Hi, we need an overhead lift assist for shops that move painted sheet metal enclosures from carts to benches. Two people lift them today, and backs are suffering. One person should steer the load with a hand on the machine, smoothly enough to set a box down on its feet, or guide it by pushing on the load itself with the other hand. Nothing may move up or down unless a hand is on the control. Plan on 500 a year.

The machine is rated 80 kg at the hook, with everything that hangs there. The heaviest enclosure is 55 kg. They're steel or aluminium with flat, closed tops, about 550 mm long and 400 to 480 mm wide. Tops stand 0.2 to 1.0 m above the floor, and each box must then rise another 100 mm. I want 30 m/min at full load, at most 12 N of hand force for full speed, and at most 40 N to push a full load sideways. Cover 1.4 by 1.5 m. We'd also like to put the same hoist into taller bays later, so give it 3 m of hook travel.

The roof can't carry anything, but we may bolt to the floor. The whole thing, with its load, has to stay within 3.3 by 2.9 m and under a 3.1 m ceiling, with carts coming in at the front and 1.9 m of headroom under the fixed beams. Supply is single-phase 230 V, 16 A, with 1,550 W connected, and there's no compressed air. A power cut must not drop the load, and the gripping side has to meet EN 13155. It should also pass a lift test at 125% load.

# The design

**What hangs on the hook**

The rope sees 80 × 9.81 = 785 N. I budget 14 kg for the gripper, 6.8 kg for handle and swivel with their long shaft, and 2 kg for hose and cable, so a 55 kg enclosure makes 77.8 kg. The hoist body should stay near 35 kg, since the operator pushes that too.

**Covering the floor without a roof**

A slewing jib with its post at one corner would need about 2.05 m of reach to cover 1.4 by 1.5 m. Hoist and load together weigh 115 kg, which puts 115 × 9.81 × 2.05 = 2.3 kN m on one foot. A four-column gantry with a bridge on two runways avoids that moment, and doesn't get heavier to push near a post.

The columns are 101.6 mm square S235 tube, on 2,700 by 2,260 mm centres. Ties at 2,470 mm brace the two sides and the back. The front has only its high header: at the end of travel the hoist's cover reaches 129 mm past the front columns' centre line, so a tie there would be hit. The back tie carries the pump and tank. The gantry stands 3.07 m high: at 2.82 m the cups would rise to only 0.91 m under the long handle, and the highest box needs 1.10 m.

Runways and bridge share one 6063 extrusion, 90 by 140 mm, with the wheels inside. Its second moment of area is about 6.8 × 10⁶ mm⁴. With 1,128 N at the middle of 2,250 mm, the bridge sags 1,128 × 2,250³ / (48 × 69,000 × 6.8 × 10⁶) = 0.6 mm.

The rope leaves the drum 95 mm to one side of the trolley's middle, and the axles are 100 mm from that middle. One axle therefore takes 785 × 195/200 + 35 × 9.81/2 = 937 N. At full stroke the rope also hangs 49 mm off the rail's middle, beyond the wheels at 24 mm. The wheel on that side then takes 937/2 + 765 × 49/48 = 1,250 N, and the opposite one presses up against the rail. The wheels are 70 mm acetal on ball bearings. Rollers guide the left truck and the trolley in the rail's slot; the right truck floats, so the runways needn't be exactly parallel.

**A drum that keeps the rope's wander small**

An air balancer is out without compressed air. A two-speed chain hoist can't set a box down gently. A servo with a wire rope can.

The rope is 5 mm 19x7. It breaks near 0.33 × 5² × 1,770 = 14.6 kN, over 18 times the load. The drum's pitch diameter is 190 mm, with one layer at 6 mm pitch. Over the full stroke the rope wanders 33 mm along the drum, within a 70 mm exit ring. Nearly all of that lies to one side of the ring's middle, so at the end only 0.3 mm is left. Half the diameter would double the wander to 66 mm, and with the rope's own width that no longer fits.

The drum needs 785 × 0.095 = 75 N m. A 750 W servo of 2.39 N m through a 50:1 planetary reducer gives 2.39 × 50 × 0.94 = 112 N m. A 125% load needs 93 N m. At 3,000 rpm the drum turns at 60 rpm, or 36 m/min. The motor could briefly triple its torque, so the drive caps the output at 240 N m, below the reducer's 260 N m peak. A spring brake on the motor is there to hold the load without power. At 125% it must bear 93 / 50 = 1.9 N m, which its data sheet has yet to show.

**Weighing the load and noticing a slack rope**

To let the operator push on the load, the hoist must weigh it. A cell at the hook would send its weak signal up a long moving cable. Instead, motor and reducer hang on a steel sleeve that can rock in its own bearing, and a torque arm presses on a fixed cell 105 mm from the axis. Full load gives about 75 / 0.105 = 710 N; the 240 N m peak gives 2.3 kN, inside the cell's 3 kN.

A 40 N spring pushes the arm the other way at 82 mm. Once rope tension falls below about 40 × 82/95 = 35 N, the arm drops onto its stop and trips a proximity switch.

**A handle that feels only the hand**

The load runs down a 19 mm 42CrMo4 shaft through the handle. The grip slides on that shaft, 6 mm each way between two springs of 0.8 N/mm, so full speed takes 2 × 0.8 × 6 = 9.6 N. The lower spring is preloaded more, to bear the grip's weight. A potentiometer reads the position. A light beam passes 12 mm off the rubber at mid-grip and enables the drive only when a hand is there.

Below the grip the shaft runs on for 300 mm. With the gripper right under it, a top at 0.2 m would put the grip only 0.45 m above the floor, and the operator would stoop. The long shaft holds it at 0.75 m there, and at 1.65 m in the highest lift. A clamp collar on the shaft seats the grip's lower spring and stops the grip.

The swivel turns on thrust bearings. An eight-way slip ring brings power, data and the stop circuit into the head.

**Holding a closed box**

Magnets fail on aluminium, and clamps would mark painted sides. Suction works on flat tops. Four 100 mm cups, counted at 75 mm effective diameter and −0.8 bar, hold 4 × 4,418 mm² × 0.08 = 1,410 N. A 55 kg box weighs 540 N, so the factor is 2.6.

The cups span 468 by 340 mm. Four bent straps with laminate pads centre the frame on the box; they slide in slots to suit widths of about 390 to 499 mm. The frame's two long tubes are also its vacuum lines and hold about 2.6 litres between them. A check valve and a bistable valve on the frame keep that vacuum when power or hose fails.

The rope stands 9 and 11 mm off the frame's middle, toward the handrail and valve. That is a compromise between hanging level empty and hanging level loaded.

**Shaping the parts for 500 a year**

- Gantry and suction frame are mainly sawn tube and laser-cut plate, welded and powder coated.
- The hoist's housing has a web, a flange and bosses inside, so it is sand cast in A356 on a core. The bearing seat and faces are then milled.
- The two head shells draw straight off a core and are gravity die cast, with tapered bosses and posts.
- The hoist's end covers are injection moulded in flame-retardant ABS with 3 mm walls. A slide forms their vents.
- Shafts, drum and wheels are turned. The acetal rope guide is milled, as its shape is not round.
- Motor, reducer, bearings, cups, valve, pump and sensors are bought.

**Power and vacuum on the move**

Servo 750 W, pump 750 W and control supply 50 W make 1,550 W by rating, before losses. Hose and mains cable hang in loops from carriers along one runway and the bridge; the earth wire goes with them as far as the bridge. A coiled cable drops round the rope to the swivel. The 22 mm hose falls beside the rope with a spare loop, and the valve's lead is tied to it. The stop button opens both sides of the relay supply and both safe-torque-off channels.

**Building it, and changing a rope**

The main bearing goes into the housing first, then the drive from one side and the drum from the other. Guide, end shield, sensors and the electronics tray follow, then the covers. Under a 3.1 m ceiling only 28 mm is left above the headers, so they are slid onto the columns from the side. The runway bolts are put into the hangers before that: each is 92.5 mm long with its head, and the ceiling leaves just under 92 mm above its hole. The bridge rolls into the open runways before their last end stops are bolted in. For a rope change only the short cover comes off the hoist: a window in the end shield bares the rope clamp and the groove's mouth.

**Check against the brief**

- 80 kg at the hook: met, 112 N m against 75.
- 55 kg enclosure: to be weighed. The mass budget leaves 2.2 kg, from which the second vacuum circuit still comes off.
- 30 m/min: met, 36.
- 125% lift: to be tested; 93 N m needed. Gantry and floor anchors must first be worked out for it.
- Hand force of 12 N: to be tested. The springs take 9.6 N and leave 2.4 N for friction and the sensor's plunger.
- Side push of 40 N: to be tested. About 155 kg rolls; at 2% resistance that is 30 N, plus the drag of hose and cable.
- 1.4 by 1.5 m: met, 1.59 by 1.65 m.
- Tops at 0.2 to 1.0 m, plus 100 mm: met; the cup faces travel from 0.18 to 1.16 m.
- Enclosure sizes: met; the cups' 468 by 340 mm fit on 550 by 400 mm, and the straps suit 390 to 499 mm. The paint and the thinnest top are still to be tried under the cups.
- 3 m hook travel: met by the hoist, 3.28 m between limits. Beyond 2 m, hose and valve lead must be replaced by longer ones, and the exit ring's wear and the trolley's wheels are to be tested with the rope that far off the rail's middle.
- Space: met, about 2.96 by 2.63 m with a load turned at the front, and 3.07 m high.
- Headroom of 1.9 m: met under the beams, 2.38 m at the lowest tie plate.
- 230 V, no air: met.
- 16 A: drive and pump run at 5 and 6 A; the pump's start during a lift is to be tested.
- 1,550 W: not shown. The inputs must be added up, and the drive's power capped to suit; full load at 36 m/min needs about 500 W of the motor's 750 W.
- Hand on the control, power cut: provided for, to be tested.
- Soft set-down, guiding by the load: to be tested once the control program, which isn't in the model, is written.
- Gripping side to EN 13155: missed, as one leaking cup weakens all four.

The weak spots come from my own choices and stay open. Hose loops beside the hoist sag to 2.08 m with the trolley as drawn; their lowest point over the trolley's whole travel must still be measured. The hose allows the swivel about one turn, and a stop must be added to keep it there. All four cups share one vacuum circuit, so one bad seal weakens them all. They must be split into two circuits, each with its own valves and reserve and a diagonal pair of cups; one pair alone holds 707 N against the box's 540 N. Each long tube feeds the two cups on its own side, so the crossed lines, the second set of valves and its wiring have to be worked out, within the 2.2 kg to spare. The frame may lean by about a degree, which lands one end of a box up to 10 mm early; the set-down test must show whether the rope's place has to change.

The model that follows doesn't have the second circuit. Gripper, handle and gantry aren't released until it is made, one pair of cups has held a 55 kg box while a cup of the other leaks, and short and tall operators have tried the grip.

design.py (build123d, millimetres) builds the pieces and their assembly, and ends with product, the parts list, where each made piece names the folder of its shop programs. Its other words: bodies: what moves as one, the first standing still; joins: how the copies of a body hold; joints: a tree, each at 0 in the pose drawn; stops: copies that meet at the end of a range; couples: gears, screws, belts and cables; followers: pushed along until they touch; springs: their two ends; cables: drawn only; order: each copy with the way it comes from, and how far; show: about six seconds of the product at work; stands: false if it is held, hung or bolted down; mounted: what a wall, door or bench holds; carries: the load of its use; yearly: how many are made in a year; spec: the ratings, loads, sizes and flows of such a product; drives: what moves each axis; tools: tool points with their payload; unit: two parts of one bought reducer or screw. Part 1 of 4:

FILE: design.py
"""Overhead intelligent lift assist, 80 kg: servo rope hoist, sliding handle and suction frame on an aluminium bridge crane."""

from functools import cache
from math import acos, atan2, ceil, cos, degrees, hypot, pi, radians, sin, tan

from build123d import *


X, Y, Z = Vector(1, 0, 0), Vector(0, 1, 0), Vector(0, 0, 1)
UP, DOWN = (Align.CENTER, Align.CENTER, Align.MIN), (Align.CENTER, Align.CENTER, Align.MAX)
SIDES = (-1, 1)


def four(x, y):
    """The corners of a rectangle about the origin."""
    return [(i * x, j * y) for i in SIDES for j in SIDES]


def shifted(spots, about):
    return [(about[0] + x, about[1] + y) for x, y in spots]


def polar(radius, angle):
    return radius * cos(radians(angle)), radius * sin(radians(angle))


def circle_of(count, radius, first=0):
    return [polar(radius, first + 360 * k / count) for k in range(count)]


# Threads and stock
G14, G12 = 13.16, 20.96  # pipe threads G1/4 and G1/2
PITCH = {3: 0.5, 4: 0.7, 5: 0.8, 6: 1, 8: 1.25, 10: 1.5, 12: 1.75, 16: 2, G14: 1.337, G12: 1.814}
FINE = {8: 1, 12: 0.75, 16: 1.5}  # sensors, buttons, glands and sockets
CLEAR = {3: 3.4, 4: 4.5, 5: 5.5, 6: 6.6, 8: 9, 10: 11, 12: 13}
PLATE, MID_PLATE, THIN_PLATE, STRIP, LOCK_T = 9.53, 7.94, 6.35, 4.76, 2.5
EDGE_BREAK = 0.3  # on the open cut edges of tubes, rails and long plates, by hand before coating
BOARD, BOARD_HOLE, BOARD_CORNER = 1.6, 3.2, 3

# Gantry
COLUMN_X, COLUMN_Y = (-1050, 1650), (-470, 1790)
COLUMN, TIE, HEADER, STUB, STEEL_WALL, STEEL_CORNER = 101.6, 76.2, 63.5, 63.5, 3, 6
HEADER_Z, TIE_Z = 3040, 2470
FLANGE, FLANGE_T, FLANGE_BOLT = 170, 12.7, 65  # the bolts that clamp a column get 25 N m, 42 kN in all, half of what its walls bear, and lock nuts
FOOT, FOOT_BOLT, ANCHOR_HOLE = 250, 95, 18
VENT_HOLE = 10
STUB_LENGTH, STUB_BOLTS, STUB_SLEEVE = 600, (20, 270), (22.225, 4)  # from a hanger's middle; the sleeves take the bolts' pull
SPAN, BAY = COLUMN_X[1] - COLUMN_X[0], COLUMN_Y[1] - COLUMN_Y[0]
MIDDLE_X, MIDDLE_Y = sum(COLUMN_X) / 2, sum(COLUMN_Y) / 2
CAP_Z = HEADER_Z - HEADER / 2 - 2 * FLANGE_T
COLUMN_LENGTH, HEADER_LENGTH = CAP_Z - PLATE, SPAN + FLANGE
SIDE_TIE_LENGTH, END_TIE_LENGTH = BAY - COLUMN - 2 * FLANGE_T, (SPAN - COLUMN) / 2 - FLANGE_T
ISOLATOR, ISOLATOR_Z, ISOLATOR_SCREWS, FRAME_EARTHS = (90, 160, 85), 1520, [(0, -90), (0, 90)], [(0, -130), (0, 130)]
ISOLATOR_PLATE, ISOLATOR_GLANDS, GLAND_LENGTH = (40, 290), [(24, 58), (24, 26)], 20

# Vacuum station
PUMP_X, TANK_X = -545, -30
SHELF, SHELF_BOLTS, U_BOLT_X, U_BOLT_Y = (300, 240), four(100, 106), 70, 43
SHELF_Z = TIE_Z + TIE / 2 + THIN_PLATE
TANK_D, TANK_LENGTH, TANK_Z, TANK_GAUGE_X, TANK_PORTS_X = 190, 460, 128, -127, (-14, 88)
TANK_SEAM_X, TANK_DRAIN = 160, (45, 0, 23)
PUMP_INLET, CHECK_VALVE, FILTER_BARB, BARB_D, CLIP_W = (160, 0, 158), 60, (70, 0, 68), 16, 12

# Rails and trolleys; heights from a rail's underside
RAIL_W, RAIL_H, RAIL_WALL, RAIL_LIP, RAIL_SLOT, RAIL_ROOM = 90, 140, 4.5, 8, 16.6, 79  # inside
RAIL_LINES, T_SLOT, T_ROOM, T_DEPTH = (28, 126), 14, 28, 23
BRIDGE_Y, BRIDGE_Z, RUNWAY_X, RUNWAY_Y = 17, 2600, (-830, 1430), 480
RUNWAY_Z = HEADER_Z - HEADER / 2 - STUB - RAIL_H
RUNWAY_LENGTH, BRIDGE_LENGTH = 2120, RUNWAY_X[1] - RUNWAY_X[0] - PLATE
BRIDGE_STOPS, RUNWAY_STOPS, BUFFER_D = (-1000, 1000), (-1020, 1020), 40  # from the rail's middle
RAIL_SLEEVE, RAIL_INSIDE = (15.875, 2), RAIL_W - 2 * RAIL_WALL  # the sleeves keep the cross bolts from closing the slot
WHEEL_D, WHEEL_W, WHEEL_MID = 70, 22, 24
WHEEL_BEARING, ROLLER = (15, 32, 9), (5, 16, 5)  # 6002 and 625
AXLE_D, AXLE_END, AXLE_Z = 20, 32, RAIL_LIP + WHEEL_D / 2
TROLLEY_AXLE, TRUCK_AXLE = 100, 150
EAR_FROM, EAR_ROLLER, EAR_END, EAR_Z, CARRIER_TOP = 30, 45, 55, 7.5, 63  # beyond the axle
ANGLE, ANGLE_WALL, ANGLE_HOLE, ANGLE_RAIL_Z, ANGLE_TRUCK_Z = 50.8, 6.35, 32, (41, 99), (16, 124)
FESTOON_Y, FESTOON_Z, FESTOON_D, FESTOON_LENGTH, FESTOON_X = 110, 30, 6, 2300, (-600, -500, -430)
SIDE_WIRE_X, SIDE_WIRE_Z, SIDE_CARRIERS_Y, WIRE_BRACKET, LOOP_DROP = -1135, 2675, (560, 274, 100), (54, 40), 58
PLUG_AT, PLUG_WAY, PLUG_HALF = Vector(-285, 127, 2167), Vector(0.6, -0.5, -0.6).normalized(), 85
BRIDGE_EARTH = (160, BRIDGE_Z - RUNWAY_Z + 20)  # on a truck plate
HOSE_D, MAINS_D, LEAD_D = 22, 8, 5
LEAD_OFF, TIE_W, TIE_T = (HOSE_D + LEAD_D) / 2, 4.8, 1.3  # the valve's lead is tied along the hose

# Hoist body: origin on the drum's axis, in the middle of the housing
DRUM_Z, ROPE_X, ROPE_D = 2365, 95, 5
HOUSING_HALF, HOUSING_WALL, HOUSING_TOP, HOUSING_BOTTOM = 88, 7, 173, -155
HOUSING_SECTION = [(86, HOUSING_BOTTOM), (150, -91), (164, -10), (162, 70), (153, 127), (116, HOUSING_TOP)]
POCKET_HALF, POCKET_X, POCKET_Z = 62, 110, 102
SKIRT_R, SKIRT_Z, SKIRT_FLOOR = 60, -167, -153
KEEL_X, KEEL_Y, KEEL_W = 70, 80, 9
HANGER_PLATE, HANGER_Y, HANGER_SCREWS = (230, 230), 35, [(x, y - 8) for x, y in four(80, 46)]
HOSE_Y, SADDLE_X, SADDLE_Z, SADDLE_SCREW = -22, 104, 16, 22
LUG, LUG_GAP, LUG_BOLT_X, LUG_BOLT_Z = (140, 45), PLATE + 0.5, 45, 24
LUG_BOLTS = [(i * LUG_BOLT_X, HOUSING_TOP + PLATE + LUG_BOLT_Z) for i in SIDES]
HATCH, HATCH_X, HATCH_WINDOW, HATCH_SCREWS, COIL_GLAND = (80, 100), -16, (48, 72), four(32, 42), (6, -20)
BACK_GLANDS = [(-20, 144), (14, 140)]  # mains and valve lead
FLANGE_Y, FLANGE_BOSS_D, WEB_Y, WEB_BOSS_R = (-74, -64), 18, (47, 55), 60  # the flange over its screw bosses
FEED_RIB_W, FEED_RIB_H, COVER_LUG_W, COVER_LUG_T, COVER_LUG_Y = 20, 7, 20, 8, (-23, -11, 7)  # a lug's lengths count from its screw
CABLE_WAYS, CABLE_WAY_D = [(-25, 144), (25, 144), (-101, -101)], 24
GUIDE_NOTCH = (76, 130, -72, 16)
EXIT_D, EXIT_BORE, EXIT_FLANGE, EXIT_T, EXIT_SCREWS = 80, 70, 104, 4, circle_of(3, 46)  # the rope wanders 33 along the drum

# Covers, from the rim outward. A facet is an edge (x, z) of the rim with its lean; an end is three corners (x, depth, z).
COVER_WALL, COVER_DRAFT, COVER_SCREW_DEPTH, COVER_FILLET = 3, 1.5, 11, 1.5  # inside corners have half the wall as their radius
COVER_RIM = [(0, -153), (80, -150), (142, -84), (150, 98), (98, 166), (0, 166)]
PANEL_RIM = [(0, -144), (94, -144), (148, -90), (161, -10), (160, 70), (130, 100), (0, 100)]
COLLAR_RIM = [(0, 56), (159, 56), (151, 126), (115, 171), (0, 171)]
COLLAR_END, COLLAR_FOOT, COVE_DEPTH, COVE_R = [(0, 46, 171), (0, 46, 56), (100, 46, 171)], 80, 44, 20
COVER_SCREWS = [(PANEL_RIM[2], PANEL_RIM[3], -46), (COLLAR_RIM[1], COLLAR_RIM[2], 106)]
SHORT_COVER = dict(
    leans=(9.5, 11, 7, 1.5, 3), panel_leans=(9.5, 6, COVER_DRAFT, COVER_DRAFT, 3, 3),
    ends=[[(0, 179, -5), (0, 175, 104), (100, 179, -5)], [(0, 179, -5), (0, 161, -120), (100, 179, -5)], [(0, 175, 104), (0, 143, 158), (100, 175, 104)],
          [(111, 179, -5), (115, 175, 104), (127, 163, -5)], [(111, 179, -5), (108, 168, -75), (127, 163, -5)]],
    bevel=[(158, 119, 61), (148, 102, -72), (136, 140, 87)],
    side_vents=(7, 38, 9), floor_vents=(6, 62, 13))  # count, first depth, pitch
LONG_COVER = dict(
    leans=(6, 4.5, 4, 1.5, 2), panel_leans=(6, 4, COVER_DRAFT, COVER_DRAFT, 2, 2),
    ends=[[(0, 283, -5), (0, 279, 104), (100, 283, -5)], [(0, 283, -5), (0, 257, -120), (100, 283, -5)], [(0, 279, 104), (0, 247, 158), (100, 279, 104)],
          [(111, 283, -5), (115, 279, 104), (127, 267, -5)], [(111, 283, -5), (108, 267, -75), (127, 267, -5)]],
    bevel=[(157, 152, 61), (148, 135, -72), (135, 173, 87)],
    side_vents=(9, 38, 10), floor_vents=(9, 90, 13))
VENT_W, SIDE_VENT, FLOOR_VENT = 5.5, (121, 36), (37, 44)  # middle and length across

# Drive train along y
RATIO, LIFT = 50, (-100, 3200)
UPPER_LIMIT, LOWER_LIMIT = -80, 900  # where the switches are set: the coil closes at -105, and in this gantry the straps meet the floor at 974
GROOVE_R, GROOVE_PITCH = 2.7, 6
PAYOUT, GUIDE_FEED = ROPE_X * pi / 180, GROOVE_PITCH / (2 * pi * ROPE_X)  # rope for each degree of the drum; the guide's way for each mm of rope
DRUM_D, DRUM_BORE, DRUM_Y, DRUM_WEB = 189, 172, (-48, 30), 12
HUB_D, HUB_FLANGE, HUB_FLANGE_T, DRUM_SCREWS = 46, 76, 10, circle_of(6, 30.5)
DRUM_BEARING, MAIN_BEARING, TIGHT = (40, 68, 15), (80, 100, 10), 0.015  # 6008 and 6816, and the interference of their tight seats
NEAR_BEARING_Y, FAR_BEARING_Y, MAIN_BEARING_Y, END_FLOAT = -79, 34, 40, 0.3  # the drum's outer rings slide in H7 seats
BOSS_Y, BOSS_LEAD_IN, SNAP_GROOVE, SLEEVE_PLAY = 34, 1, (102.1, 2.7), 0.02  # snap ring SB 100; the sleeve only rocks, and slides into its ring
SLEEVE_GROOVE = (78.4, 2.2)  # snap ring SW 80: it has no lugs, and so opens inside the housing's ring
SHAFT_END, KEYED_FROM, SHAFT_RELIEF = 61, 16, 33
SHIELD_Y, SHIELD_D, SHIELD_PILOT, SHIELD_SCREWS = -84, 252, 208, circle_of(4, 116, 45)
GUARD_R, GUARD_T, GUARD_Y, GUARD_ARC, GUARD_SCREW_Y, GUARD_SCREW_ANGLES = 99, 1.52, (-69, 19), (10, 318), -61, (40, 176, 310)
SLEEVE_D, SLEEVE_SINK, ARM_Y = 120, 6.5, 68
ARM_LENGTH, ARM_HALF, ARM_PLAY = 118, 12, 2.5  # a taut rope lifts the arm out of the slack sensor's range
REDUCER_Y, REDUCER, REDUCER_LENGTH, REDUCER_PILOT, REDUCER_SCREWS = ARM_Y + THIN_PLATE, 90, 122, 80, circle_of(4, 50, 45)
OUTPUT_D, OUTPUT_LENGTH, KEY_Y, KEYWAY_TO = 25, 57, 40, 15.8
KEY, MOTOR_KEY = (8, 7, 40, 4), (6, 6, 25, 3.5)  # DIN 6885: width, height, length, depth in the shaft; the drum's bears 65 MPa at full load, 200 at peak
MOTOR_Y, MOTOR, MOTOR_PILOT, MOTOR_SHAFT, MOTOR_SCREWS = REDUCER_Y + REDUCER_LENGTH, 80, 70, 19, circle_of(4, 45, 45)
MOTOR_FLANGE, STATOR_END, BRAKE_END, ENCODER_END = 8, 100, 134, 158
BLOCK_X, BLOCK_Y, BLOCK_Z, BLOCK_GAP_X, BLOCK_SCREWS = (-142, -72), (58, 84), (-38, 50), -124, [(-132, 38), (-132, -26)]
CELL_X, CELL_D, CELL_H, SLACK_SPRING_X, SLACK_SENSOR_X = -105, 22, 14, -82, -92
SLACK_SPRING = dict(wire=1.3, outer=9.5, active_coils=8, free_length=33, fitted_length=26)  # 40 N
SPRING_BORE, SPRING_THREAD, SPRING_SCREW = 10.3, 16, 20  # it drops through the core of the M12 thread
ARM_MID = ARM_Y + THIN_PLATE / 2
GUIDE_Y, GUIDE_SLOT, GUIDE_BOLT, GUIDE_BOLT_LENGTH, FLAG_HOLE = (-13, 27), 6, (111, -28), 120, 11  # the bolt's head and tail trip the limit switches
GUIDE_RODS, GUIDE_BORE, ROD_D, ROD_END, ROD_SHOULDER = [(113, -6), (107, -50)], 9.6, 9.525, 6, WEB_Y[0] - 3  # the rods stay clear of the raw web
GUIDE_BACK = [(122, 8, 4), (122, -40, 4), (116, -62, 4), (84, -62, 2)]
GATE_OUTLINE, SHOE_OUTLINE = [(98.5, 8, 2), *GUIDE_BACK, (84, -54, 2), (91, -40, 20), (98.5, -14, 20)], [(84, 8), *GUIDE_BACK]
CHEEK_TOP = -46  # the gate's inner cheek ends blunt, 4 thick
RIB_R, RIB_TIP_R, RIB_GAP, RIB_ARC = 2.6, 92.8, 1.6, (-10, 35)
HEX_HEAD = {8: 5.3, 10: 6.4, 12: 7.5}
SENSOR_LENGTH, SENSOR_GAP = 50, 0.7
UPPER_SENSOR_Y = GUIDE_Y[1] + HEX_HEAD[8] - LIFT[0] * GUIDE_FEED + SENSOR_GAP
LOWER_SENSOR_Y = GUIDE_Y[1] - GUIDE_BOLT_LENGTH - LOWER_LIMIT * GUIDE_FEED
CLAMP, CLAMP_R, CLAMP_SCREW = (30, 36, 8), 68, 11
# The guide's switch only tells the top turn from the others; within it, the rope clamp passing the index switch is the upper limit, to 2 mm of rope
INDEX_SENSOR = polar(CLAMP_R, round(degrees(atan2(CLAMP[0] / 2, CLAMP_R)) - UPPER_LIMIT / PAYOUT) - 90)
WINDOW_R, WINDOW_ARC, WINDOW_CORNER = (46, 101), (190, 298), 10  # it bares the clamp, the drum's edge and the groove's mouth

# Electronics under the short cover
TRAY_T, TRAY_BEND, TRAY_HALF, TRAY_END, TRAY_TOP, TRAY_TOP_HALF, TRAY_SHOULDER, TRAY_CORNER = 1.9, 2, 98, -238, 108, 52, 20, 5
TRAY_SCREWS = [(i * 55, z) for i in SIDES for z in (20, 52)]
TRAY_EAR, LIMIT_SLOT, LIMIT_SLOT_Y = (46, 42), (34, 8.5), -113  # the lower limit switch is set in the slot, for 750 to 3200 of rope
DRIVE, DRIVE_AT, DRIVE_SCREWS, DRIVE_FOOT = (150, 110, 55), (0, -178), four(82, 22), 6.2
DRIVE_PLUGS = {"resistor": (-55, 40), "motor": (-21, 40), "encoder": (21, 40), "mains": (50, 10), "bus": (50, -30), "safety": (21, -30)}
SUPPLY, SUPPLY_AT, SUPPLY_SCREWS = (82, 99, 30), (-54, -184), four(31, 37)
RESISTOR, RESISTOR_Z, RESISTOR_SCREW = (66, 28, 24), 76, 40
RESISTOR_SCREWS = [(i * RESISTOR_SCREW, RESISTOR_Z) for i in SIDES]
HOIST_BOARD, BOARDS_AT, BOARD_POSTS, POST_H = (90, 110), (48, -176), four(40, 50), (10, 30)
MAINS_GAP = 8  # bare laminate between the power board's 230 V and 24 V copper, reinforced insulation to IEC 60664-1
CLINCH_HOLE, TRAY_EARTH, LUG_T, LUG_REACH = 4.2, (84, -100), 1, 18
POWER_TERMINALS = {"mains": (45, -34), "drive": (45, -9.5), "supply": (45, 15), "brake": (45, 38), "24 V": (-29, 55),
    "safety": (-12, 55), "link": (14, 55)}  # mouths, on the board's edge
MAINS_PITCH, FUSE_PITCH, FUSE_HOLE = 7.62, 22.5, 2.7  # fuse holder Schurter OGN, 10 A, and its middle hole
FUSE_AT = (13, POWER_TERMINALS["mains"][1] - MAINS_PITCH)  # in line with the live pin
CONTROL_TERMINALS = {"upper": (45, -36), "lower": (45, -22), "slack": (45, -8), "cell": (45, 9), "bus": (45, 32), "coil": (-14, -55), "tool": (20, -55),
    "index": (-45, -24), "link": (14, 55)}
TRAY_BACK_HOLES = [(TRAY_SCREWS, CLEAR[5]), (RESISTOR_SCREWS, CLEAR[4])]
TRAY_SHELF_HOLES = [(shifted(DRIVE_SCREWS, DRIVE_AT), 4), ([TRAY_EARTH], CLEAR[5]), (shifted(SUPPLY_SCREWS, SUPPLY_AT), CLEAR[3]),
    (shifted(BOARD_POSTS, BOARDS_AT), CLINCH_HOLE)]

# Handle: origin on the rope, at the top of the head
HEAD_Z, HEAD_TURN, SOCKET_TURN = 1831, 20, 45
YOKE_D, YOKE_TOP_D, YOKE_BORE, YOKE_Z, YOKE_SKIRT, YOKE_FLOOR = 88, 74, 54, (1, 92), 16, 22
YOKE_FLATS, YOKE_TOP_FLATS, YOKE_SEAM = 83, 70, (81.5, 1.3)  # eight facets
YOKE_SCREWS, YOKE_LEAD, YOKE_SOCKET_Z, YOKE_SOCKET_X = [(0, -22), (0, 22)], (21, 0), 42, 38
PIN_D, PIN_Z, PIN_SEAT, EYE_T, EYE_TOP = 12, 74, 34, 10, 62
THRUST, THRUST_Z, SWIVEL_BUSH_D, PRESSURE_T = (17, 30, 9), (1, 17), 21, 4  # 51103
STEM_D, STEM_THREAD, STEM_TOP, STEM_END = 19.05, 12, 52, -628  # long, so that the grip stands 0.75 m above the floor for the lowest load
SWIVEL_PLAY, ABUTMENT_T, NUT_PIN, NUT_PIN_Z = 0.1, 3, (3, 20), 46
STEM_SHOULDER, JOURNAL_END = THRUST_Z[0] - SWIVEL_PLAY - ABUTMENT_T, THRUST_Z[1] + THRUST[2]
SLIP_RING, SLIP_ROTOR = (54, 28), (32, 36)
SHELL_WALL, SHELL_SPLIT, SHELL_MOUTH = 3.5, -100, 57
UPPER_SHELL = [(0, 47, 50, 26), (-50, 58.5, 76.5, 44), (SHELL_SPLIT, 60, 78, 45.5)]  # z, radius, nose, half the nose's width
LOWER_SHELL = [(SHELL_SPLIT, 60, 78, 45.5), (-109, 59, 77, 44.5), (-128, 39, 42, 21)]
BAND = [(-50, 61, 79, 46), (-57, 63, 81, 48), (-99, 63.5, 82, 48.5), (-106, 61.5, 80, 47)]
SHELL_SCREWS, SHELL_SCREW_Z = [(-47, -20), (-47, 20), (45, -44), (45, 44)], -107
HUB_FLOOR, HUB_TOP, HUB_PIN_Z, HEAD_HUB_D, RECESS_D, CROSS_PIN, PIN_WAY_D = -117, -96, -111.5, 32, 70, 5, 7
PANEL_Z, PANEL_X, PANEL_HALF, DISPLAY, BUTTON_Y = -77, 76.5, 13, (30, 20), 27
STOP_Z, SOCKET_Z, SOCKET_D, SOCKET_SINK = -27, -26, 24, 1.6
HANDLE_BOARD, HANDLE_BOARD_Z, HANDLE_POSTS, HANDLE_BOARD_BORE = (64, 64), -78, four(26, 26), 22
SMALL_PITCH = 1.5  # JST ZH, for the plugs at 5 V
HANDLE_PLUGS = {"ring": (0, 26), "socket": (0, -26), "stop": (26, 14), "display": (26, 0), "buttons": (26, -14), "eye": (-26, 12), "grip": (-26, -12)}
POT_X, EYE_AT, EYE_THREAD, EYE_TILT = -25, (50, 0, -106), 20, 10  # the beam passes 12 from the middle of the grip, through any finger on it
GRIP_TRAVEL, GRIP_Z, GRIP_BORE, GRIP_FLANGE, GRIP_FLANGE_T = 6, (-127, -278), 32, 62, 3
GRIP_TOP_D, GRIP_NECK_D, GRIP_D, GRIP_FOOT_D = 68, 38, 42, 78
BUSH_D, BUSH_LENGTH, BUSH_DEPTH = 26, 15, 20
UPPER_SPRING = dict(wire=1.6, outer=24.5, active_coils=6, free_length=36, fitted_length=BUSH_DEPTH + GRIP_TRAVEL)
LOWER_SPRING = {**UPPER_SPRING, "free_length": 42}  # it also bears the grip and the sensor's plunger, so that the grip rests in the middle
RECESS_Z, COLLAR_TOP, ADAPTER_TOP = GRIP_Z[0] + GRIP_TRAVEL, GRIP_Z[1] - GRIP_TRAVEL, STEM_END + 44
GRIP_COLLAR = (38.1, 12.7)  # seats the lower spring and stops the grip
ADAPTER_D, ADAPTER_FLANGE, ADAPTER_FLANGE_T, ADAPTER_SCREWS = 40, 76, 10, circle_of(4, 29, 45)
ADAPTER_PIN, ADAPTER_PIN_Z, ADAPTER_BORE = (8, 45), -617, 14  # deep in the socket, where the shaft no longer bends
COIL_R, COIL_CABLE = 50, 7

# Suction frame: origin in its middle, at the top of the tubes
STEM_AT = (9, 11)  # the rope is off the middle toward handrail and valve, so that the tool hangs level both empty and loaded
FRAME_Z, FRAME_X, FRAME_Y, TUBE, TUBE_WALL, TUBE_CORNER, CAP_T = 1175, 150, 262, 60.325, 2, 4, 1.9
BAR_X, END_BAR_Y, CROSS_BAR_Y = FRAME_X - TUBE / 2, FRAME_Y - TUBE / 2, 76
OUTRIGGER, OUTRIGGER_X, OUTRIGGER_Y, OUTRIGGER_Z, STRAP_TRAVEL, WASHER_T = 34.925, 266, 162, -29, 55, 1.6
HANDRAIL_D, HANDRAIL_WALL, HANDRAIL_BEND, HANDRAIL_X, HANDRAIL_Y, HANDRAIL_Z = 22.225, 2.3, 45, (-142, 266), 226, 82
POST_D, POST_X, POST_COPE = 20.637, 116, 5
MOUNT, MOUNT_AT, VALVE_PLATE, VALVE_PLATE_Y, TOOL_SADDLE = (130, 170), (-15, -15), (210, 60), 160, (-74, 118)
CUP_D, CUP_Y, PORT_D, PORT_H, PORT_SPIGOT, PORT_LENGTH, FEED_Y = 100, 184, 25, 2, 19, 12, 60
STRAP_W, STRAP_T, STRAP_BEND, STRAP_X, STRAP_FOOT, STRAP_BOLT_X = 30, THIN_PLATE, 6.5, 262, 46, 238
STRAP_DROP, STRAP_FLARE, STRAP_TIP, STRAP_SLEEVE = 122, 40, 42, (14.287, 2.5)
SLEEVE_LENGTH = OUTRIGGER - 2 * TUBE_WALL - 0.3
PAD_T, PAD_LENGTH, TIP_PAD_LENGTH, PAD_SCREW_Y, PAD_SCREWS, TIP_SCREW = 6, 56, 36, 7, (16, 44), 26  # from the knee's end of each pad
MANIFOLD, MANIFOLD_AT, MANIFOLD_SCREWS, GAUGE_X, SWITCH_X, VALVE_X = (110, 38, 32), (30, 170), [(-10, -13), (10, 13)], 32, -32, 14
GALLERY_D, PORT_THREAD, PAD_SINK = 8, 11.5, 9.6


# ---------------------------------------------------------------- sketches and features that many pieces share

def at(x, y, z, way=Z, across=None):
    """A place whose z axis points that way."""
    way = Vector(way)
    return Location(Plane((x, y, z), across or (Y if abs(way.X) > 0.99 else X - way * way.X), way))


def outline(points, plane=Plane.XY):
    """A polygon; a third number rounds that corner."""
    corners = [p[:2] for p in points]
    if sum(a[0] * b[1] - a[1] * b[0] for a, b in zip(corners, corners[1:] + corners[:1])) < 0:
        corners.reverse()
    with BuildSketch(plane) as sketch:
        Polygon(*corners, align=None)
        for x, y, radius in (p for p in points if len(p) > 2):
            fillet(sketch.vertices().sort_by_distance((x, y, 0))[0], radius)
    return sketch.sketch


def both_sides(half):
    """Half an outline, completed by its mirror image."""
    return [*half, *((-p[0], *p[1:]) for p in reversed(half) if p[0])]


def across(y):
    """The plane square to the drum's axis at y, with x to the right and z up."""
    return Plane.XZ.offset(-y)


def stepped(start, outside, inside=(), plane=Plane.XZ, edge=0.5, sharp=()):
    """Half the section of a turned piece: steps (diameter, where it ends), with a lead-in on each edge that stands out.
    sharp: the outside steps that are clip grooves."""
    def side(steps, out):
        points, z = [], start
        for k, (d, end) in enumerate(steps):
            r = d / 2
            first, last = (min(edge, out * (d - steps[n][0]) / 2) if 0 <= n < len(steps) else edge for n in (k - 1, k + 1))
            first, last = (0 if out > 0 and n in sharp else c for n, c in ((k - 1, first), (k + 1, last)))
            points += [(r - out * first, z), (r, z + first)] if first > 0.1 and d else [(r, z)]
            points += [(r, end - last), (r - out * last, end)] if last > 0.1 and d else [(r, end)]
            z = end
        return [p for p, q in zip(points, [None, *points]) if q is None or hypot(p[0] - q[0], p[1] - q[1]) > 1e-6]
    return outline(side(outside, 1) + side(inside or [(0, outside[-1][1])], -1)[::-1], plane)


def block(xs, ys, zs, mode=Mode.ADD):
    with Locations((sum(xs) / 2, sum(ys) / 2, sum(zs) / 2)):
        Box(abs(xs[1] - xs[0]), abs(ys[1] - ys[0]), abs(zs[1] - zs[0]), mode=mode)


def boss(places, d, height):
    with Locations(*places):
        Cylinder(d / 2, abs(height), align=UP if height > 0 else DOWN)


def drill(places, d, depth):
    with Locations(*places):
        Cylinder(d / 2, abs(depth), align=DOWN if depth > 0 else UP, mode=Mode.SUBTRACT)


def tap(places, d, depth):
    """Blind threads, drilled three pitches deeper."""
    drill(places, round(d - PITCH[d] + 0.01, 1), depth + 3 * PITCH[d])
    drill(places, d, depth)


def on_z(z, spots=((0, 0),), way=Z, about=(0, 0)):
    return [at(about[0] + x, about[1] + y, z, way) for x, y in spots]


def on_y(y, spots=((0, 0),), way=-Y):
    return [at(x, y, z, way) for x, z in spots]


def rounded(size, radius, plane=Plane.XY):
    with BuildSketch(plane) as sketch:
        RectangleRounded(*size[:2], radius)
    return sketch.sketch


def hexagon(flats, z=0):
    with BuildSketch(Plane.XY.offset(z)) as sketch:
        RegularPolygon(flats / 2, 6, major_radius=False)
    return sketch.sketch


def flat_plate(size, thickness, corner, *patterns):
    """A cut plate on z = 0 with patterns of holes (spots, diameter)."""
    with BuildPart() as plate:
        extrude(rounded(size, corner), thickness)
        for spots, d in patterns:
            drill(on_z(thickness, spots), d, thickness)
    return plate.part


def square_tube(size, wall, corner, length, *patterns):
    """A tube along x about its middle, with holes (places, diameter, depth)."""
    with BuildPart() as tube:
        with BuildSketch(Plane.YZ):
            RectangleRounded(size, size, corner)
            RectangleRounded(size - 2 * wall, size - 2 * wall, corner - wall, mode=Mode.SUBTRACT)
        extrude(amount=length / 2, both=True)
        for pattern in patterns:
            drill(*pattern)
    return tube.part


def deburred(section):
    """A sawn length along x, with the edges of both ends broken."""
    with BuildPart() as piece:
        add(section)
        ends = piece.faces().filter_by(Plane.YZ)
        chamfer(ends.edges(), EDGE_BREAK)
    return piece.part


def ring(bore, d, length, edge=0):
    with BuildPart() as piece:
        revolve(stepped(0, [(d, length)], [(bore, length)], edge=edge), Axis.Z)
    return piece.part


# ---------------------------------------------------------------- gantry, rails and trolleys

def make_column():
    return square_tube(COLUMN, STEEL_WALL, STEEL_CORNER, COLUMN_LENGTH)


def make_isolator_plate():
    return flat_plate(ISOLATOR_PLATE, MID_PLATE, 5, (ISOLATOR_SCREWS + FRAME_EARTHS, 5))


def make_header():
    return deburred(square_tube(HEADER, STEEL_WALL, STEEL_CORNER, HEADER_LENGTH))


def make_side_tie():
    return square_tube(TIE, STEEL_WALL, STEEL_CORNER, SIDE_TIE_LENGTH)


def make_end_tie():
    return square_tube(TIE, STEEL_WALL, STEEL_CORNER, END_TIE_LENGTH)


def make_runway_hanger():
    bolts = on_z(STUB / 2, [(x, 0) for x in STUB_BOLTS])
    return deburred(square_tube(STUB, STEEL_WALL, STEEL_CORNER, STUB_LENGTH, (bolts, CLEAR[12], STUB), (bolts, sleeve_hole(STUB_SLEEVE), STEEL_WALL)))


def sleeve_hole(sleeve):
    return ceil(2 * sleeve[0]) / 2


def bolt_sleeve(sleeve, length):
    d, wall = sleeve
    return ring(d - 2 * wall, d, length)


def make_hanger_sleeve():
    return bolt_sleeve(STUB_SLEEVE, STUB - STEEL_WALL)


def make_rail_sleeve():
    return bolt_sleeve(RAIL_SLEEVE, RAIL_INSIDE)


def make_wire_bracket():
    return flat_plate(WIRE_BRACKET, PLATE, 3, ([(SIDE_WIRE_X - COLUMN_X[0] + (COLUMN + WIRE_BRACKET[0]) / 2, 0)], CLEAR[FESTOON_D]))


def make_foot_plate():
    return flat_plate((FOOT, FOOT), PLATE, 10, (four(FOOT_BOLT, FOOT_BOLT), ANCHOR_HOLE), ([(0, 0)], VENT_HOLE))


def make_flange_plate():
    return flat_plate((FLANGE, FLANGE), FLANGE_T, 10, (four(FLANGE_BOLT, FLANGE_BOLT), CLEAR[12]), ([(0, 0)], VENT_HOLE))


def make_tapped_flange():
    return flat_plate((FLANGE, FLANGE), FLANGE_T, 10, (four(FLANGE_BOLT, FLANGE_BOLT), 12), ([(0, 0)], VENT_HOLE))


def make_shelf():
    return flat_plate(SHELF, THIN_PLATE, 10, (four(U_BOLT_X, U_BOLT_Y), CLEAR[8]), (SHELF_BOLTS, CLEAR[8]))


def rail_section():
    """The extrusion's outline, with a T-slot above, and its two voids; the lower one is the wheels' track."""
    side, inner, neck = RAIL_W / 2, RAIL_W / 2 - RAIL_WALL, RAIL_H - RAIL_LIP
    lines = [p for z in RAIL_LINES for p in ((side, z - 2), (side - 1.5, z), (side, z + 2))]
    track = [(inner - 3, RAIL_ROOM), (inner, RAIL_ROOM - 3), (inner, RAIL_LIP + 2), (inner - 2, RAIL_LIP)]
    outer = [(side - 4, 0), (side, 4), *lines, (side, RAIL_H - 4), (side - 4, RAIL_H),
             (T_SLOT / 2, RAIL_H), (T_SLOT / 2, neck), (T_ROOM / 2, neck), (T_ROOM / 2, RAIL_H - T_DEPTH)]
    void = [(inner, RAIL_ROOM + RAIL_WALL), (inner, RAIL_H - 6), (T_ROOM / 2 + RAIL_WALL, RAIL_H - 6), (T_ROOM / 2 + RAIL_WALL, RAIL_H - T_DEPTH - RAIL_WALL)]
    return both_sides(outer), both_sides(track), both_sides(void)


def rail(length, bolts):
    with BuildPart() as piece:
        for points, mode in zip(rail_section(), (Mode.ADD, Mode.SUBTRACT, Mode.SUBTRACT)):
            extrude(outline(points, Plane.YZ), length / 2, both=True, mode=mode)
        Box(length, RAIL_SLOT, RAIL_LIP, align=UP, mode=Mode.SUBTRACT)
        drill(on_y(-RAIL_W / 2, bolts), CLEAR[10], RAIL_W)
    return piece.part


def make_runway():
    return deburred(rail(RUNWAY_LENGTH, [(x, AXLE_Z) for x in RUNWAY_STOPS]))


def make_bridge_rail():
    return rail(BRIDGE_LENGTH, [(x, AXLE_Z) for x in BRIDGE_STOPS] + [(i * (BRIDGE_LENGTH / 2 - ANGLE_HOLE), z) for i in SIDES for z in ANGLE_RAIL_Z])


def make_bridge_angle():
    with BuildPart() as angle:
        extrude(outline([(0, 0), (ANGLE, 0), (ANGLE, ANGLE_WALL), (ANGLE_WALL, ANGLE_WALL), (ANGLE_WALL, ANGLE), (0, ANGLE)]), RAIL_H)
        drill(on_y(0, [(ANGLE_HOLE, z) for z in ANGLE_RAIL_Z]), CLEAR[10], ANGLE_WALL)
        drill([at(0, ANGLE_HOLE, z, -X) for z in ANGLE_TRUCK_Z], CLEAR[10], ANGLE_WALL)
    return angle.part


def carrier(axle, below, *patterns):
    """A plate that hangs through a rail's slot from two axles, with an ear for a guide roller at each end."""
    with BuildPart() as plate:
        extrude(outline(both_sides([*below, (axle + EAR_FROM, EAR_Z, 3), (axle + EAR_END, EAR_Z, 2), (axle + EAR_END, CARRIER_TOP, 6)])), PLATE)
        chamfer(plate.faces().filter_by(Plane.XY).edges(), EDGE_BREAK)
        for spots, d in (([(i * axle, AXLE_Z) for i in SIDES], AXLE_D), *patterns):
            drill(on_z(PLATE, spots), d, PLATE)
        tap(on_y(EAR_Z, [(i * (axle + EAR_ROLLER), PLATE / 2) for i in SIDES]), 5, 12)
    return plate.part


def make_trolley_plate():
    bolt = DRUM_Z + HOUSING_TOP + PLATE + LUG_BOLT_Z - BRIDGE_Z
    return carrier(TROLLEY_AXLE, [(LUG[0] / 2, bolt - 20, 8), (TROLLEY_AXLE + EAR_FROM, -14, 8)], ([(i * LUG_BOLT_X, bolt) for i in SIDES], CLEAR[12]))


def make_truck_plate():
    low = BRIDGE_Z - RUNWAY_Z
    gusset = [(197, low - 10, 8), (197, low + 45, 8), (144, low + 114, 20), (TRUCK_AXLE + EAR_FROM, -20, 8)]
    return carrier(TRUCK_AXLE, gusset, ([(i * (RAIL_W / 2 + ANGLE_HOLE), low + z) for i in SIDES for z in ANGLE_TRUCK_Z], CLEAR[10]),
        ([(FESTOON_Y, low + FESTOON_Z)], CLEAR[FESTOON_D]), ([BRIDGE_EARTH], 5))


def make_axle():
    bore, _, width = WHEEL_BEARING
    seat, clip = WHEEL_MID - width / 2, WHEEL_MID + width / 2
    with BuildPart() as axle:  # DIN 471 grooves; the middle is pressed into the plate up to the collar
        revolve(stepped(-AXLE_END, [(bore, -clip - 1.1), (14.3, -clip), (bore, -seat), (18, -PLATE / 2 - 4), (AXLE_D + 0.04, -PLATE / 2 - 1.5),
                                    (19, -PLATE / 2 - 0.2), (AXLE_D + 0.04, PLATE / 2), (24, PLATE / 2 + 4), (18, seat), (bore, clip), (14.3, clip + 1.1),
                                    (bore, AXLE_END)], sharp=(1, 5, 10)), Axis.Z)
    return axle.part


def make_wheel():
    _, seat, width = WHEEL_BEARING
    with BuildPart() as wheel:
        revolve(stepped(-WHEEL_W / 2, [(WHEEL_D, WHEEL_W / 2)], [(seat - 5, -width / 2), (seat - 0.09, WHEEL_W / 2)], edge=1), Axis.Z)
        drill(on_z(width / 2), 33.7, -1.3)  # DIN 472 groove
    return wheel.part


def make_hanger_plate():
    return flat_plate(HANGER_PLATE, PLATE, 6, ([(x, y - HANGER_Y) for x, y in HANGER_SCREWS], CLEAR[10]),
        ([(i * SADDLE_X, HOSE_Y + SADDLE_SCREW - HANGER_Y) for i in SIDES], 6))


def make_hanger_lug():
    with BuildPart() as lug:
        extrude(outline(both_sides([(LUG[0] / 2, 0), (LUG[0] / 2, LUG[1], 15)])), MID_PLATE)
        drill(on_z(MID_PLATE, [(i * LUG_BOLT_X, LUG_BOLT_Z) for i in SIDES]), CLEAR[12], MID_PLATE)
    return lug.part


# ---------------------------------------------------------------- hoist body

def facet(a, b, lean):
    """The plane through the rim's edge from a to b that leans inward with depth; its normal points out."""
    edge = Vector(b[0] - a[0], 0, b[1] - a[1]).normalized()
    return Plane((a[0], 0, a[1]), edge, Vector(edge.Z, tan(radians(lean)), -edge.X))


def faceted(rim, leans, ends, radius, wall):
    """A block cut to its facets on both sides, less a wall, with rounded edges. It runs on behind the rim."""
    planes = [facet(a, b, lean) for a, b, lean in zip(rim, rim[1:], leans)]
    for a, b, c in ([Vector(p) for p in end] for end in ends):
        normal = (b - a).cross(c - a)
        planes.append(Plane(a, z_dir=normal if normal.Y > 0 else -normal))
    planes += [Plane((-p.origin.X, p.origin.Y, p.origin.Z), z_dir=(-p.z_dir.X, p.z_dir.Y, p.z_dir.Z)) for p in planes if abs(p.z_dir.X) > 1e-6]
    with BuildPart() as body:
        block((-200, 200), (-15, 320), (-200, 200))
        for plane in planes:
            split(bisect_by=plane.offset(-wall), keep=Keep.BOTTOM)
        fillet([e for e in body.edges() if e.center().Y > -14], radius - wall)
    return body.part


def cover_collar(cover, wall):
    """The raised rim at a cover's top, which runs down to each facet in a cove."""
    with BuildPart() as collar:
        add(faceted(COLLAR_RIM, [COVER_DRAFT] * 4, [COLLAR_END], 5, wall))
        for a, b, lean in zip(COVER_RIM[2:], COVER_RIM[3:], cover["leans"][2:]):
            plane = facet(a, b, lean)
            spot, way = plane.origin + plane.x_dir.cross(plane.z_dir) * COVE_DEPTH + plane.z_dir * (COVE_R - 0.3), plane.x_dir
            with Locations(*[at(i * spot.X, spot.Y, spot.Z, (i * way.X, 0, way.Z)) for i in (SIDES if way.Z else [1])]):
                Cylinder(COVE_R + wall, 600, mode=Mode.SUBTRACT)
        ridges = [e for e in collar.edges() if COVE_DEPTH - COVE_R - wall < e.center().Y < COVE_DEPTH - COVER_WALL and e.center().Z > PANEL_RIM[4][1]]
        fillet(ridges, COVER_FILLET + COVER_WALL - wall)
    return collar.part


def cover_body(cover, wall=0):
    """A cover's outside, or with a wall the room in it: the tapering box, its raised side panels and the collar at its top."""
    with BuildPart() as body:
        add(faceted(COVER_RIM, cover["leans"], cover["ends"], 7, wall))
        add(faceted(PANEL_RIM, cover["panel_leans"], [cover["bevel"],
            [(0, cover["bevel"][2][1] + 5, 0), (0, cover["bevel"][2][1] + 5, 50), (50, cover["bevel"][2][1] + 5, 0)]], 5, wall))
        fillet([e for e in body.edges(Select.NEW) if e.center().Y > 0], COVER_FILLET + wall)
        add(cover_collar(cover, wall))
        if not wall:  # where the collar stands on the panels
            fillet([e for e in body.edges(Select.NEW) if e.center().Y > 0 and e.center().Z < COLLAR_FOOT], COVER_FILLET)
        split(bisect_by=across(-wall), keep=Keep.BOTTOM)
    return body.part


def cover_vents(cover):
    """The slots in the lower facets; a slide forms them from below."""
    with BuildPart() as vents:
        for (count, first, pitch), (x, length), z, height in ((cover["side_vents"], SIDE_VENT, -140, 72), (cover["floor_vents"], FLOOR_VENT, -155, 40)):
            with BuildSketch(Plane.XY.offset(z)):
                with Locations(*[(i * x, first + k * pitch) for i in SIDES for k in range(count)]):
                    SlotOverall(length, VENT_W)
            extrude(amount=height, taper=0.6)
    return vents.part


def cover_screw_places():
    """On a cover's outside, with z pointing out and y along the depth."""
    places = []
    for a, b, z in COVER_SCREWS:
        plane = facet(a, b, COVER_DRAFT)
        spot = plane.origin + plane.x_dir * ((z - a[1]) / plane.x_dir.Z) + plane.x_dir.cross(plane.z_dir) * COVER_SCREW_DEPTH
        places += [at(i * spot.X, spot.Y, spot.Z, (i * plane.z_dir.X, plane.z_dir.Y, plane.z_dir.Z), (-plane.x_dir.X, 0, -i * plane.x_dir.Z)) for i in SIDES]
    return places


COVER_PLACES = [Pos(0, -HOUSING_HALF, 0) * Rot(0, 0, 180), Pos(0, HOUSING_HALF, 0)]


def end_cover(cover):
    with BuildPart() as shell:
        add(cover_body(cover))
        add(cover_body(cover, COVER_WALL), mode=Mode.SUBTRACT)
        add(cover_vents(cover), mode=Mode.SUBTRACT)
        drill(cover_screw_places(), CLEAR[4], COVER_WALL + 1)
    return shell.part


def make_short_cover():
    return end_cover(SHORT_COVER)


def make_long_cover():
    return end_cover(LONG_COVER)


def housing_section(wall=0):
    with BuildSketch(across(0)) as section:
        add(outline(both_sides([(x, z, 14) for x, z in HOUSING_SECTION])))
        if wall:
            offset(amount=-wall)
    return section.sketch


def housing_body(wall=0, half=HOUSING_HALF):
    """The casting's outside, or with a wall the room in it: the twelve-sided block, two pockets under the hanger, and the rope's skirt."""
    with BuildPart() as body:
        extrude(housing_section(wall), half, both=True)
        edge_x, edge_z = HOUSING_SECTION[3]
        fall = (POCKET_Z - edge_z) / (edge_x - POCKET_X)
        for i in SIDES:
            floor = [Vector(i * (POCKET_X + dx - wall), j * (POCKET_HALF + wall - 0.03 * fall * dx), POCKET_Z - fall * dx - 0.6 * wall)
                for dx, j in ((0, -1), (70, -1), (70, 1), (0, 1))]
            mouth = [Vector(p.X - 2 * i, (POCKET_HALF + wall + 0.03 * 90) * p.Y / abs(p.Y), POCKET_Z + 90 - 0.6 * wall) for p in floor]
            with BuildPart(mode=Mode.SUBTRACT) as pocket:
                loft([Face(Wire.make_polygon(floor)), Face(Wire.make_polygon(mouth))], ruled=True)
                fillet(pocket.edges(), 4 + wall)
        with Locations((ROPE_X, 0, SKIRT_FLOOR + wall if wall else SKIRT_Z)):
            Cone(SKIRT_R - wall, SKIRT_R - wall + 3, 150, align=UP)
    return body.part


@cache
def housing_casting():
    """The centre housing before it is machined."""
    with BuildPart() as inside:  # what stands in the room: flange, web and bosses
        for y0, y1 in ((FLANGE_Y[0], FLANGE_Y[0] + HOUSING_WALL), WEB_Y):
            block((-200, 200), (y0, y1), (-200, 200))
        boss(on_y(FLANGE_Y[1], SHIELD_SCREWS), FLANGE_BOSS_D, FLANGE_Y[1] - FLANGE_Y[0])
        boss(on_y(WEB_Y[0]), 2 * WEB_BOSS_R, WEB_Y[0] - BOSS_Y)
        block((-FEED_RIB_W / 2, FEED_RIB_W / 2), (WEB_Y[0] - FEED_RIB_H, WEB_Y[0]), (0, HOUSING_TOP))  # feeds the bearing's boss from the roof's riser
        block(BLOCK_X, (WEB_Y[1], BLOCK_Y[0]), BLOCK_Z)
        boss(on_z(HOUSING_TOP, HANGER_SCREWS), 26, -24)
        boss(on_z(SKIRT_Z, [(ROPE_X, 0)]), 2 * SKIRT_R, SKIRT_FLOOR + HOUSING_WALL - SKIRT_Z)
        x0, x1, z0, z1 = GUIDE_NOTCH
        extrude(outline([(x0, z0, 6), (x1, z0, 12), (x1, z1, 6), (x0, z1, 6)], across(FLANGE_Y[1])), 20, mode=Mode.SUBTRACT)
        drill(on_y(FLANGE_Y[0], CABLE_WAYS), CABLE_WAY_D, 20)
        drill(on_y(WEB_Y[0], CABLE_WAYS[:2]), CABLE_WAY_D, 20)
    with BuildPart() as room:
        add(housing_body(HOUSING_WALL, HOUSING_HALF + 1))
        add(inside.part, mode=Mode.SUBTRACT)
    with BuildPart() as lug:  # for a cover's screw; its root runs out into the wall, so that no lump freezes last
        root, knee, tip = COVER_LUG_Y
        extrude(outline([(root, 0), (knee, -COVER_LUG_T), (tip, -COVER_LUG_T), (tip, 0)], Plane.YZ), COVER_LUG_W / 2, both=True)
    with BuildPart() as casting:
        add(housing_outside())
        add(room.part, mode=Mode.SUBTRACT)
        with Locations(*[cover * place * Pos(0, 0, -COVER_WALL) for cover in COVER_PLACES for place in cover_screw_places()]):
            add(lug.part)
    return casting.part


def housing_outside(half=HOUSING_HALF):
    with BuildPart() as outside:
        add(housing_body(0, half))
        for j in SIDES:  # ribs that guard the hatch
            extrude(rounded((2 * KEEL_X, KEEL_W), 3, Plane((0, j * KEEL_Y, HOUSING_BOTTOM), X, -Z)), HOUSING_BOTTOM - SKIRT_Z, taper=3)
        with Locations((ROPE_X, 0, SKIRT_Z)):  # the coil's top turn lies in here
            Cone(SKIRT_R - 5, SKIRT_R - 6, SKIRT_FLOOR - SKIRT_Z, align=UP, mode=Mode.SUBTRACT)
    return outside.part


GLAND_PLACES = [at(-POCKET_X + 1.5, y, z, -X) for y, z in BACK_GLANDS]


def make_centre_housing():
    seat = MAIN_BEARING[1] - TIGHT
    with BuildPart() as housing:
        add(housing_casting())
        drill(on_y(FLANGE_Y[0]), SHIELD_PILOT, FLANGE_Y[1] - FLANGE_Y[0])
        drill(on_y(BOSS_Y), seat, MAIN_BEARING_Y + MAIN_BEARING[2] - BOSS_Y)
        drill(on_y(MAIN_BEARING_Y, way=Y), *SNAP_GROOVE)
        with Locations(*on_y(BOSS_Y, way=Y)):
            Cone(seat / 2 + BOSS_LEAD_IN, seat / 2, BOSS_LEAD_IN, align=UP, mode=Mode.SUBTRACT)
        drill(on_y(MAIN_BEARING_Y), MAIN_BEARING[1] - 6, WEB_Y[1] - MAIN_BEARING_Y)
        drill(on_y(FLANGE_Y[0], SHIELD_SCREWS), 6, FLANGE_Y[1] - FLANGE_Y[0])
        drill(on_y(WEB_Y[0], GUIDE_RODS), ROD_END, WEB_Y[1] - WEB_Y[0])
        drill(on_y(WEB_Y[0], [GUIDE_BOLT]), 8, WEB_Y[1] - WEB_Y[0])
        drill(on_y(WEB_Y[0], BLOCK_SCREWS), 6, BLOCK_Y[0] - WEB_Y[0])
        drill(on_z(HOUSING_TOP, HANGER_SCREWS), 10, 24)
        extrude(rounded(HATCH_WINDOW, 8, Plane((HATCH_X, 0, HOUSING_BOTTOM))), HOUSING_WALL, mode=Mode.SUBTRACT)
        drill(on_z(HOUSING_BOTTOM, HATCH_SCREWS, -Z, (HATCH_X, 0)), 4, HOUSING_WALL)
        drill(on_z(SKIRT_FLOOR, [(ROPE_X, 0)], -Z), EXIT_D, HOUSING_WALL)
        drill(on_z(SKIRT_FLOOR, EXIT_SCREWS, -Z, (ROPE_X, 0)), 4, HOUSING_WALL)
        drill(GLAND_PLACES, 25, -3)
        drill(GLAND_PLACES, 16, 8)
        drill([cover * place * Pos(0, 0, -COVER_WALL) for cover in COVER_PLACES for place in cover_screw_places()], 4, COVER_LUG_T)
    return housing.part


def make_hatch():
    return flat_plate(HATCH, STRIP, 6, (HATCH_SCREWS, CLEAR[4]), ([COIL_GLAND], 16))


def make_exit_ring():
    bore, seat, rim = EXIT_BORE / 2, EXIT_D / 2 - 0.1, EXIT_FLANGE / 2
    with BuildPart() as guide:
        revolve(outline([(bore + 3, -EXIT_T), (rim - 0.5, -EXIT_T), (rim, 0.5 - EXIT_T), (rim, 0), (seat, 0), (seat, HOUSING_WALL),
            (seat - 1, HOUSING_WALL + 1),
                         (bore + 3, HOUSING_WALL + 1), (bore, HOUSING_WALL - 3), (bore, 0)], Plane.XZ), Axis.Z)
        drill(on_z(0, EXIT_SCREWS), CLEAR[4], EXIT_T)
    return guide.part


# ---------------------------------------------------------------- lift drive

GUARD_SCREW_PLACES = [Rot(0, -angle, 0) * at(GUARD_R + GUARD_T, GUARD_SCREW_Y, 0, X) for angle in GUARD_SCREW_ANGLES]


def rope_window():
    """The rope is changed through here, with only the short cover off."""
    with BuildSketch(across(SHIELD_Y)) as window:
        add(outline([(0, 0), *(polar(SHIELD_D, angle) for angle in WINDOW_ARC)]))
        Circle(WINDOW_R[1], mode=Mode.INTERSECT)
        Circle(WINDOW_R[0], mode=Mode.SUBTRACT)
        fillet(window.vertices(), WINDOW_CORNER)
    return window.sketch

def make_end_shield():
    """Closes the drum's room, and carries its near bearing, the drum guard, the guide rods and the tray."""
    _, seat, width = DRUM_BEARING
    face, hub, inner = FLANGE_Y[0], NEAR_BEARING_Y + width, GUARD_SCREW_Y + 5
    with BuildPart() as shield:
        revolve(stepped(SHIELD_Y, [(SHIELD_D, face), (SHIELD_PILOT - 0.15, GUARD_Y[0]), (2 * GUARD_R, inner)],
                        [(seat - 8, NEAR_BEARING_Y - END_FLOAT), (seat, hub), (2 * GUARD_R - 16, inner)], Plane.XY), Axis.Y)
        for spots, d in ((SHIELD_SCREWS, CLEAR[6]), (GUIDE_RODS, ROD_END), ([GUIDE_BOLT], FLAG_HOLE)):
            drill(on_y(SHIELD_Y, spots), d, face - SHIELD_Y)
        extrude(rope_window(), inner - SHIELD_Y, dir=Y, mode=Mode.SUBTRACT)
        drill(on_y(SHIELD_Y, [INDEX_SENSOR]), 8, hub - SHIELD_Y)
        tap(on_y(SHIELD_Y, TRAY_SCREWS), 5, 12)
        tap(on_y(SHIELD_Y, RESISTOR_SCREWS), 4, 10)
        drill(GUARD_SCREW_PLACES, 4, 11)
    return shield.part


def make_drum_shaft():
    bore, _, width = DRUM_BEARING
    web = DRUM_Y[0] + DRUM_WEB
    with BuildPart() as shaft:
        revolve(stepped(NEAR_BEARING_Y, [(bore + TIGHT, NEAR_BEARING_Y + width), (HUB_D - 0.05, web), (HUB_FLANGE, web + HUB_FLANGE_T),
            (HUB_D, FAR_BEARING_Y), (bore + TIGHT, SHAFT_END)],
                        [(OUTPUT_D, SHAFT_END)], Plane.XY), Axis.Y)
        drill(on_y(NEAR_BEARING_Y), SHAFT_RELIEF, KEYED_FROM - NEAR_BEARING_Y)
        block((-KEY[0] / 2, KEY[0] / 2), (KEYED_FROM, SHAFT_END), (0, KEYWAY_TO), Mode.SUBTRACT)
        drill(on_y(web, DRUM_SCREWS), 6, HUB_FLANGE_T)
    return shaft.part


def drum_blank():
    """About z, which is the hoist's y."""
    start, end = DRUM_Y
    with BuildPart() as blank:
        revolve(stepped(start, [(DRUM_D, end)], [(HUB_D, start + DRUM_WEB), (DRUM_BORE, end)]), Axis.Z)
    return blank.part


def make_drum():
    """One right-hand groove for one layer of rope."""
    start, end = DRUM_Y
    with BuildPart() as turn:
        with BuildLine():
            Helix(GROOVE_PITCH, GROOVE_PITCH, ROPE_X)
        with BuildSketch(Plane.XZ), Locations((ROPE_X, 0)):
            Circle(GROOVE_R)
        sweep(is_frenet=True)
    with BuildPart() as drum:
        add(drum_blank())
        for z in range(start - GROOVE_PITCH, end + 1, GROOVE_PITCH):
            add(Pos(0, 0, z + GROOVE_PITCH / 12) * Rot(0, 0, 30) * turn.part, mode=Mode.SUBTRACT)
        drill(on_z(start + DRUM_WEB, DRUM_SCREWS), CLEAR[6], DRUM_WEB)
        drill(on_z(start + DRUM_WEB, [(0, CLAMP_R + j * CLAMP_SCREW) for j in SIDES]), 6, DRUM_WEB)
    return drum.part


def make_rope_clamp():
    with BuildPart() as clamp:
        Box(*CLAMP, align=UP)
        block((-CLAMP[0], CLAMP[0]), (-3, 3), (0, ROPE_D - 0.4), Mode.SUBTRACT)  # shallower than the rope
        drill(on_z(CLAMP[2], [(0, j * CLAMP_SCREW) for j in SIDES]), CLEAR[6], CLAMP[2])
    return clamp.part


def make_drive_sleeve():
    """Bolted to the reducer's face, it rocks in the main bearing and holds the drum's far bearing."""
    journal, _, width = MAIN_BEARING
    with BuildPart() as sleeve:  # SW 80 groove
        revolve(stepped(FAR_BEARING_Y - 1, [(journal - SLEEVE_PLAY, MAIN_BEARING_Y - SLEEVE_GROOVE[1]), (SLEEVE_GROOVE[0], MAIN_BEARING_Y),
            (journal - SLEEVE_PLAY, MAIN_BEARING_Y + width), (journal + 5, WEB_Y[1] + 1), (SLEEVE_D, ARM_Y)],
                        [(DRUM_BEARING[1], FAR_BEARING_Y + DRUM_BEARING[2]), (DRUM_BEARING[1] - 6, ARM_Y - 5), (REDUCER_PILOT, ARM_Y)], Plane.XY,
                        sharp=(1,)), Axis.Y)
        drill(on_y(WEB_Y[1] + 1, REDUCER_SCREWS), CLEAR[6], ARM_Y - WEB_Y[1])
        drill(on_y(WEB_Y[1] + 1, REDUCER_SCREWS), 11, SLEEVE_SINK)
    return sleeve.part


def make_torque_arm():
    with BuildPart() as arm:
        with BuildSketch() as plan:
            Circle(SLEEVE_D / 2)
            with Locations((-ARM_LENGTH / 2, 0)):
                RectangleRounded(ARM_LENGTH, 2 * ARM_HALF, 3)
            fillet(plan.vertices().filter_by(lambda v: abs(hypot(v.X, v.Y) - SLEEVE_D / 2) < 0.01 and v.X < 0), 8)
            Circle(REDUCER_PILOT / 2 + 0.3, mode=Mode.SUBTRACT)
        extrude(amount=THIN_PLATE)
        drill(on_z(THIN_PLATE, REDUCER_SCREWS), CLEAR[6], THIN_PLATE)
    return arm.part


def make_sensor_block():
    """Its upper jaw holds the load cell and the slack spring; its lower one stops the arm and holds the slack sensor."""
    (back, front), (low, high), roof, floor = BLOCK_X, BLOCK_Z, ARM_HALF + CELL_H, -ARM_HALF - ARM_PLAY
    with BuildPart() as jaws:
        extrude(outline([(back, low, 4), (front, low, 4), (front, floor), (BLOCK_GAP_X, floor, 5), (BLOCK_GAP_X, roof, 5), (front, roof),
            (front, high, 4), (back, high, 4)],
                        across(BLOCK_Y[1])), BLOCK_Y[1] - BLOCK_Y[0])
        drill(on_y(BLOCK_Y[0], BLOCK_SCREWS), CLEAR[6], BLOCK_Y[1] - BLOCK_Y[0])
        drill([at(CELL_X, ARM_MID, high)], 6, high - roof)
        drill([at(SLACK_SPRING_X, ARM_MID, high)], SPRING_BORE, high - roof)
        drill([at(SLACK_SPRING_X, ARM_MID, high)], 12, SPRING_THREAD)
        drill([at(SLACK_SENSOR_X, ARM_MID, floor)], 8, floor - low)
    return jaws.part


def make_drum_guard():
    with BuildPart() as guard:
        first, last = GUARD_ARC
        section = outline([(GUARD_R, GUARD_Y[0]), (GUARD_R + GUARD_T, GUARD_Y[0]), (GUARD_R + GUARD_T, GUARD_Y[1]), (GUARD_R, GUARD_Y[1])])
        revolve(Rot(0, -last, 0) * section, Axis.Y, last - first)
        drill(GUARD_SCREW_PLACES, CLEAR[4], 2 * GUARD_T)
    return guard.part


def guide_half(points, end):
    """The halves meet beside the rope."""
    with BuildPart() as half:
        extrude(outline(points, across(end)), end - GUIDE_SLOT / 2)
        drill(on_y(GUIDE_Y[0], GUIDE_RODS), GUIDE_BORE, GUIDE_Y[1] - GUIDE_Y[0])
        drill(on_y(GUIDE_Y[0], [GUIDE_BOLT]), CLEAR[8], GUIDE_Y[1] - GUIDE_Y[0])
    return half.part


def make_guide_gate():
    with BuildPart() as gate:
        add(guide_half(GATE_OUTLINE, GUIDE_Y[0]))
        with Locations((ROPE_X, 0, 0)):
            Box(GUIDE_SLOT, GUIDE_SLOT, DRUM_D, mode=Mode.SUBTRACT)
        block((0, ROPE_X), (-GUIDE_SLOT / 2, GUIDE_SLOT / 2), (CHEEK_TOP, 0), Mode.SUBTRACT)
    return gate.part
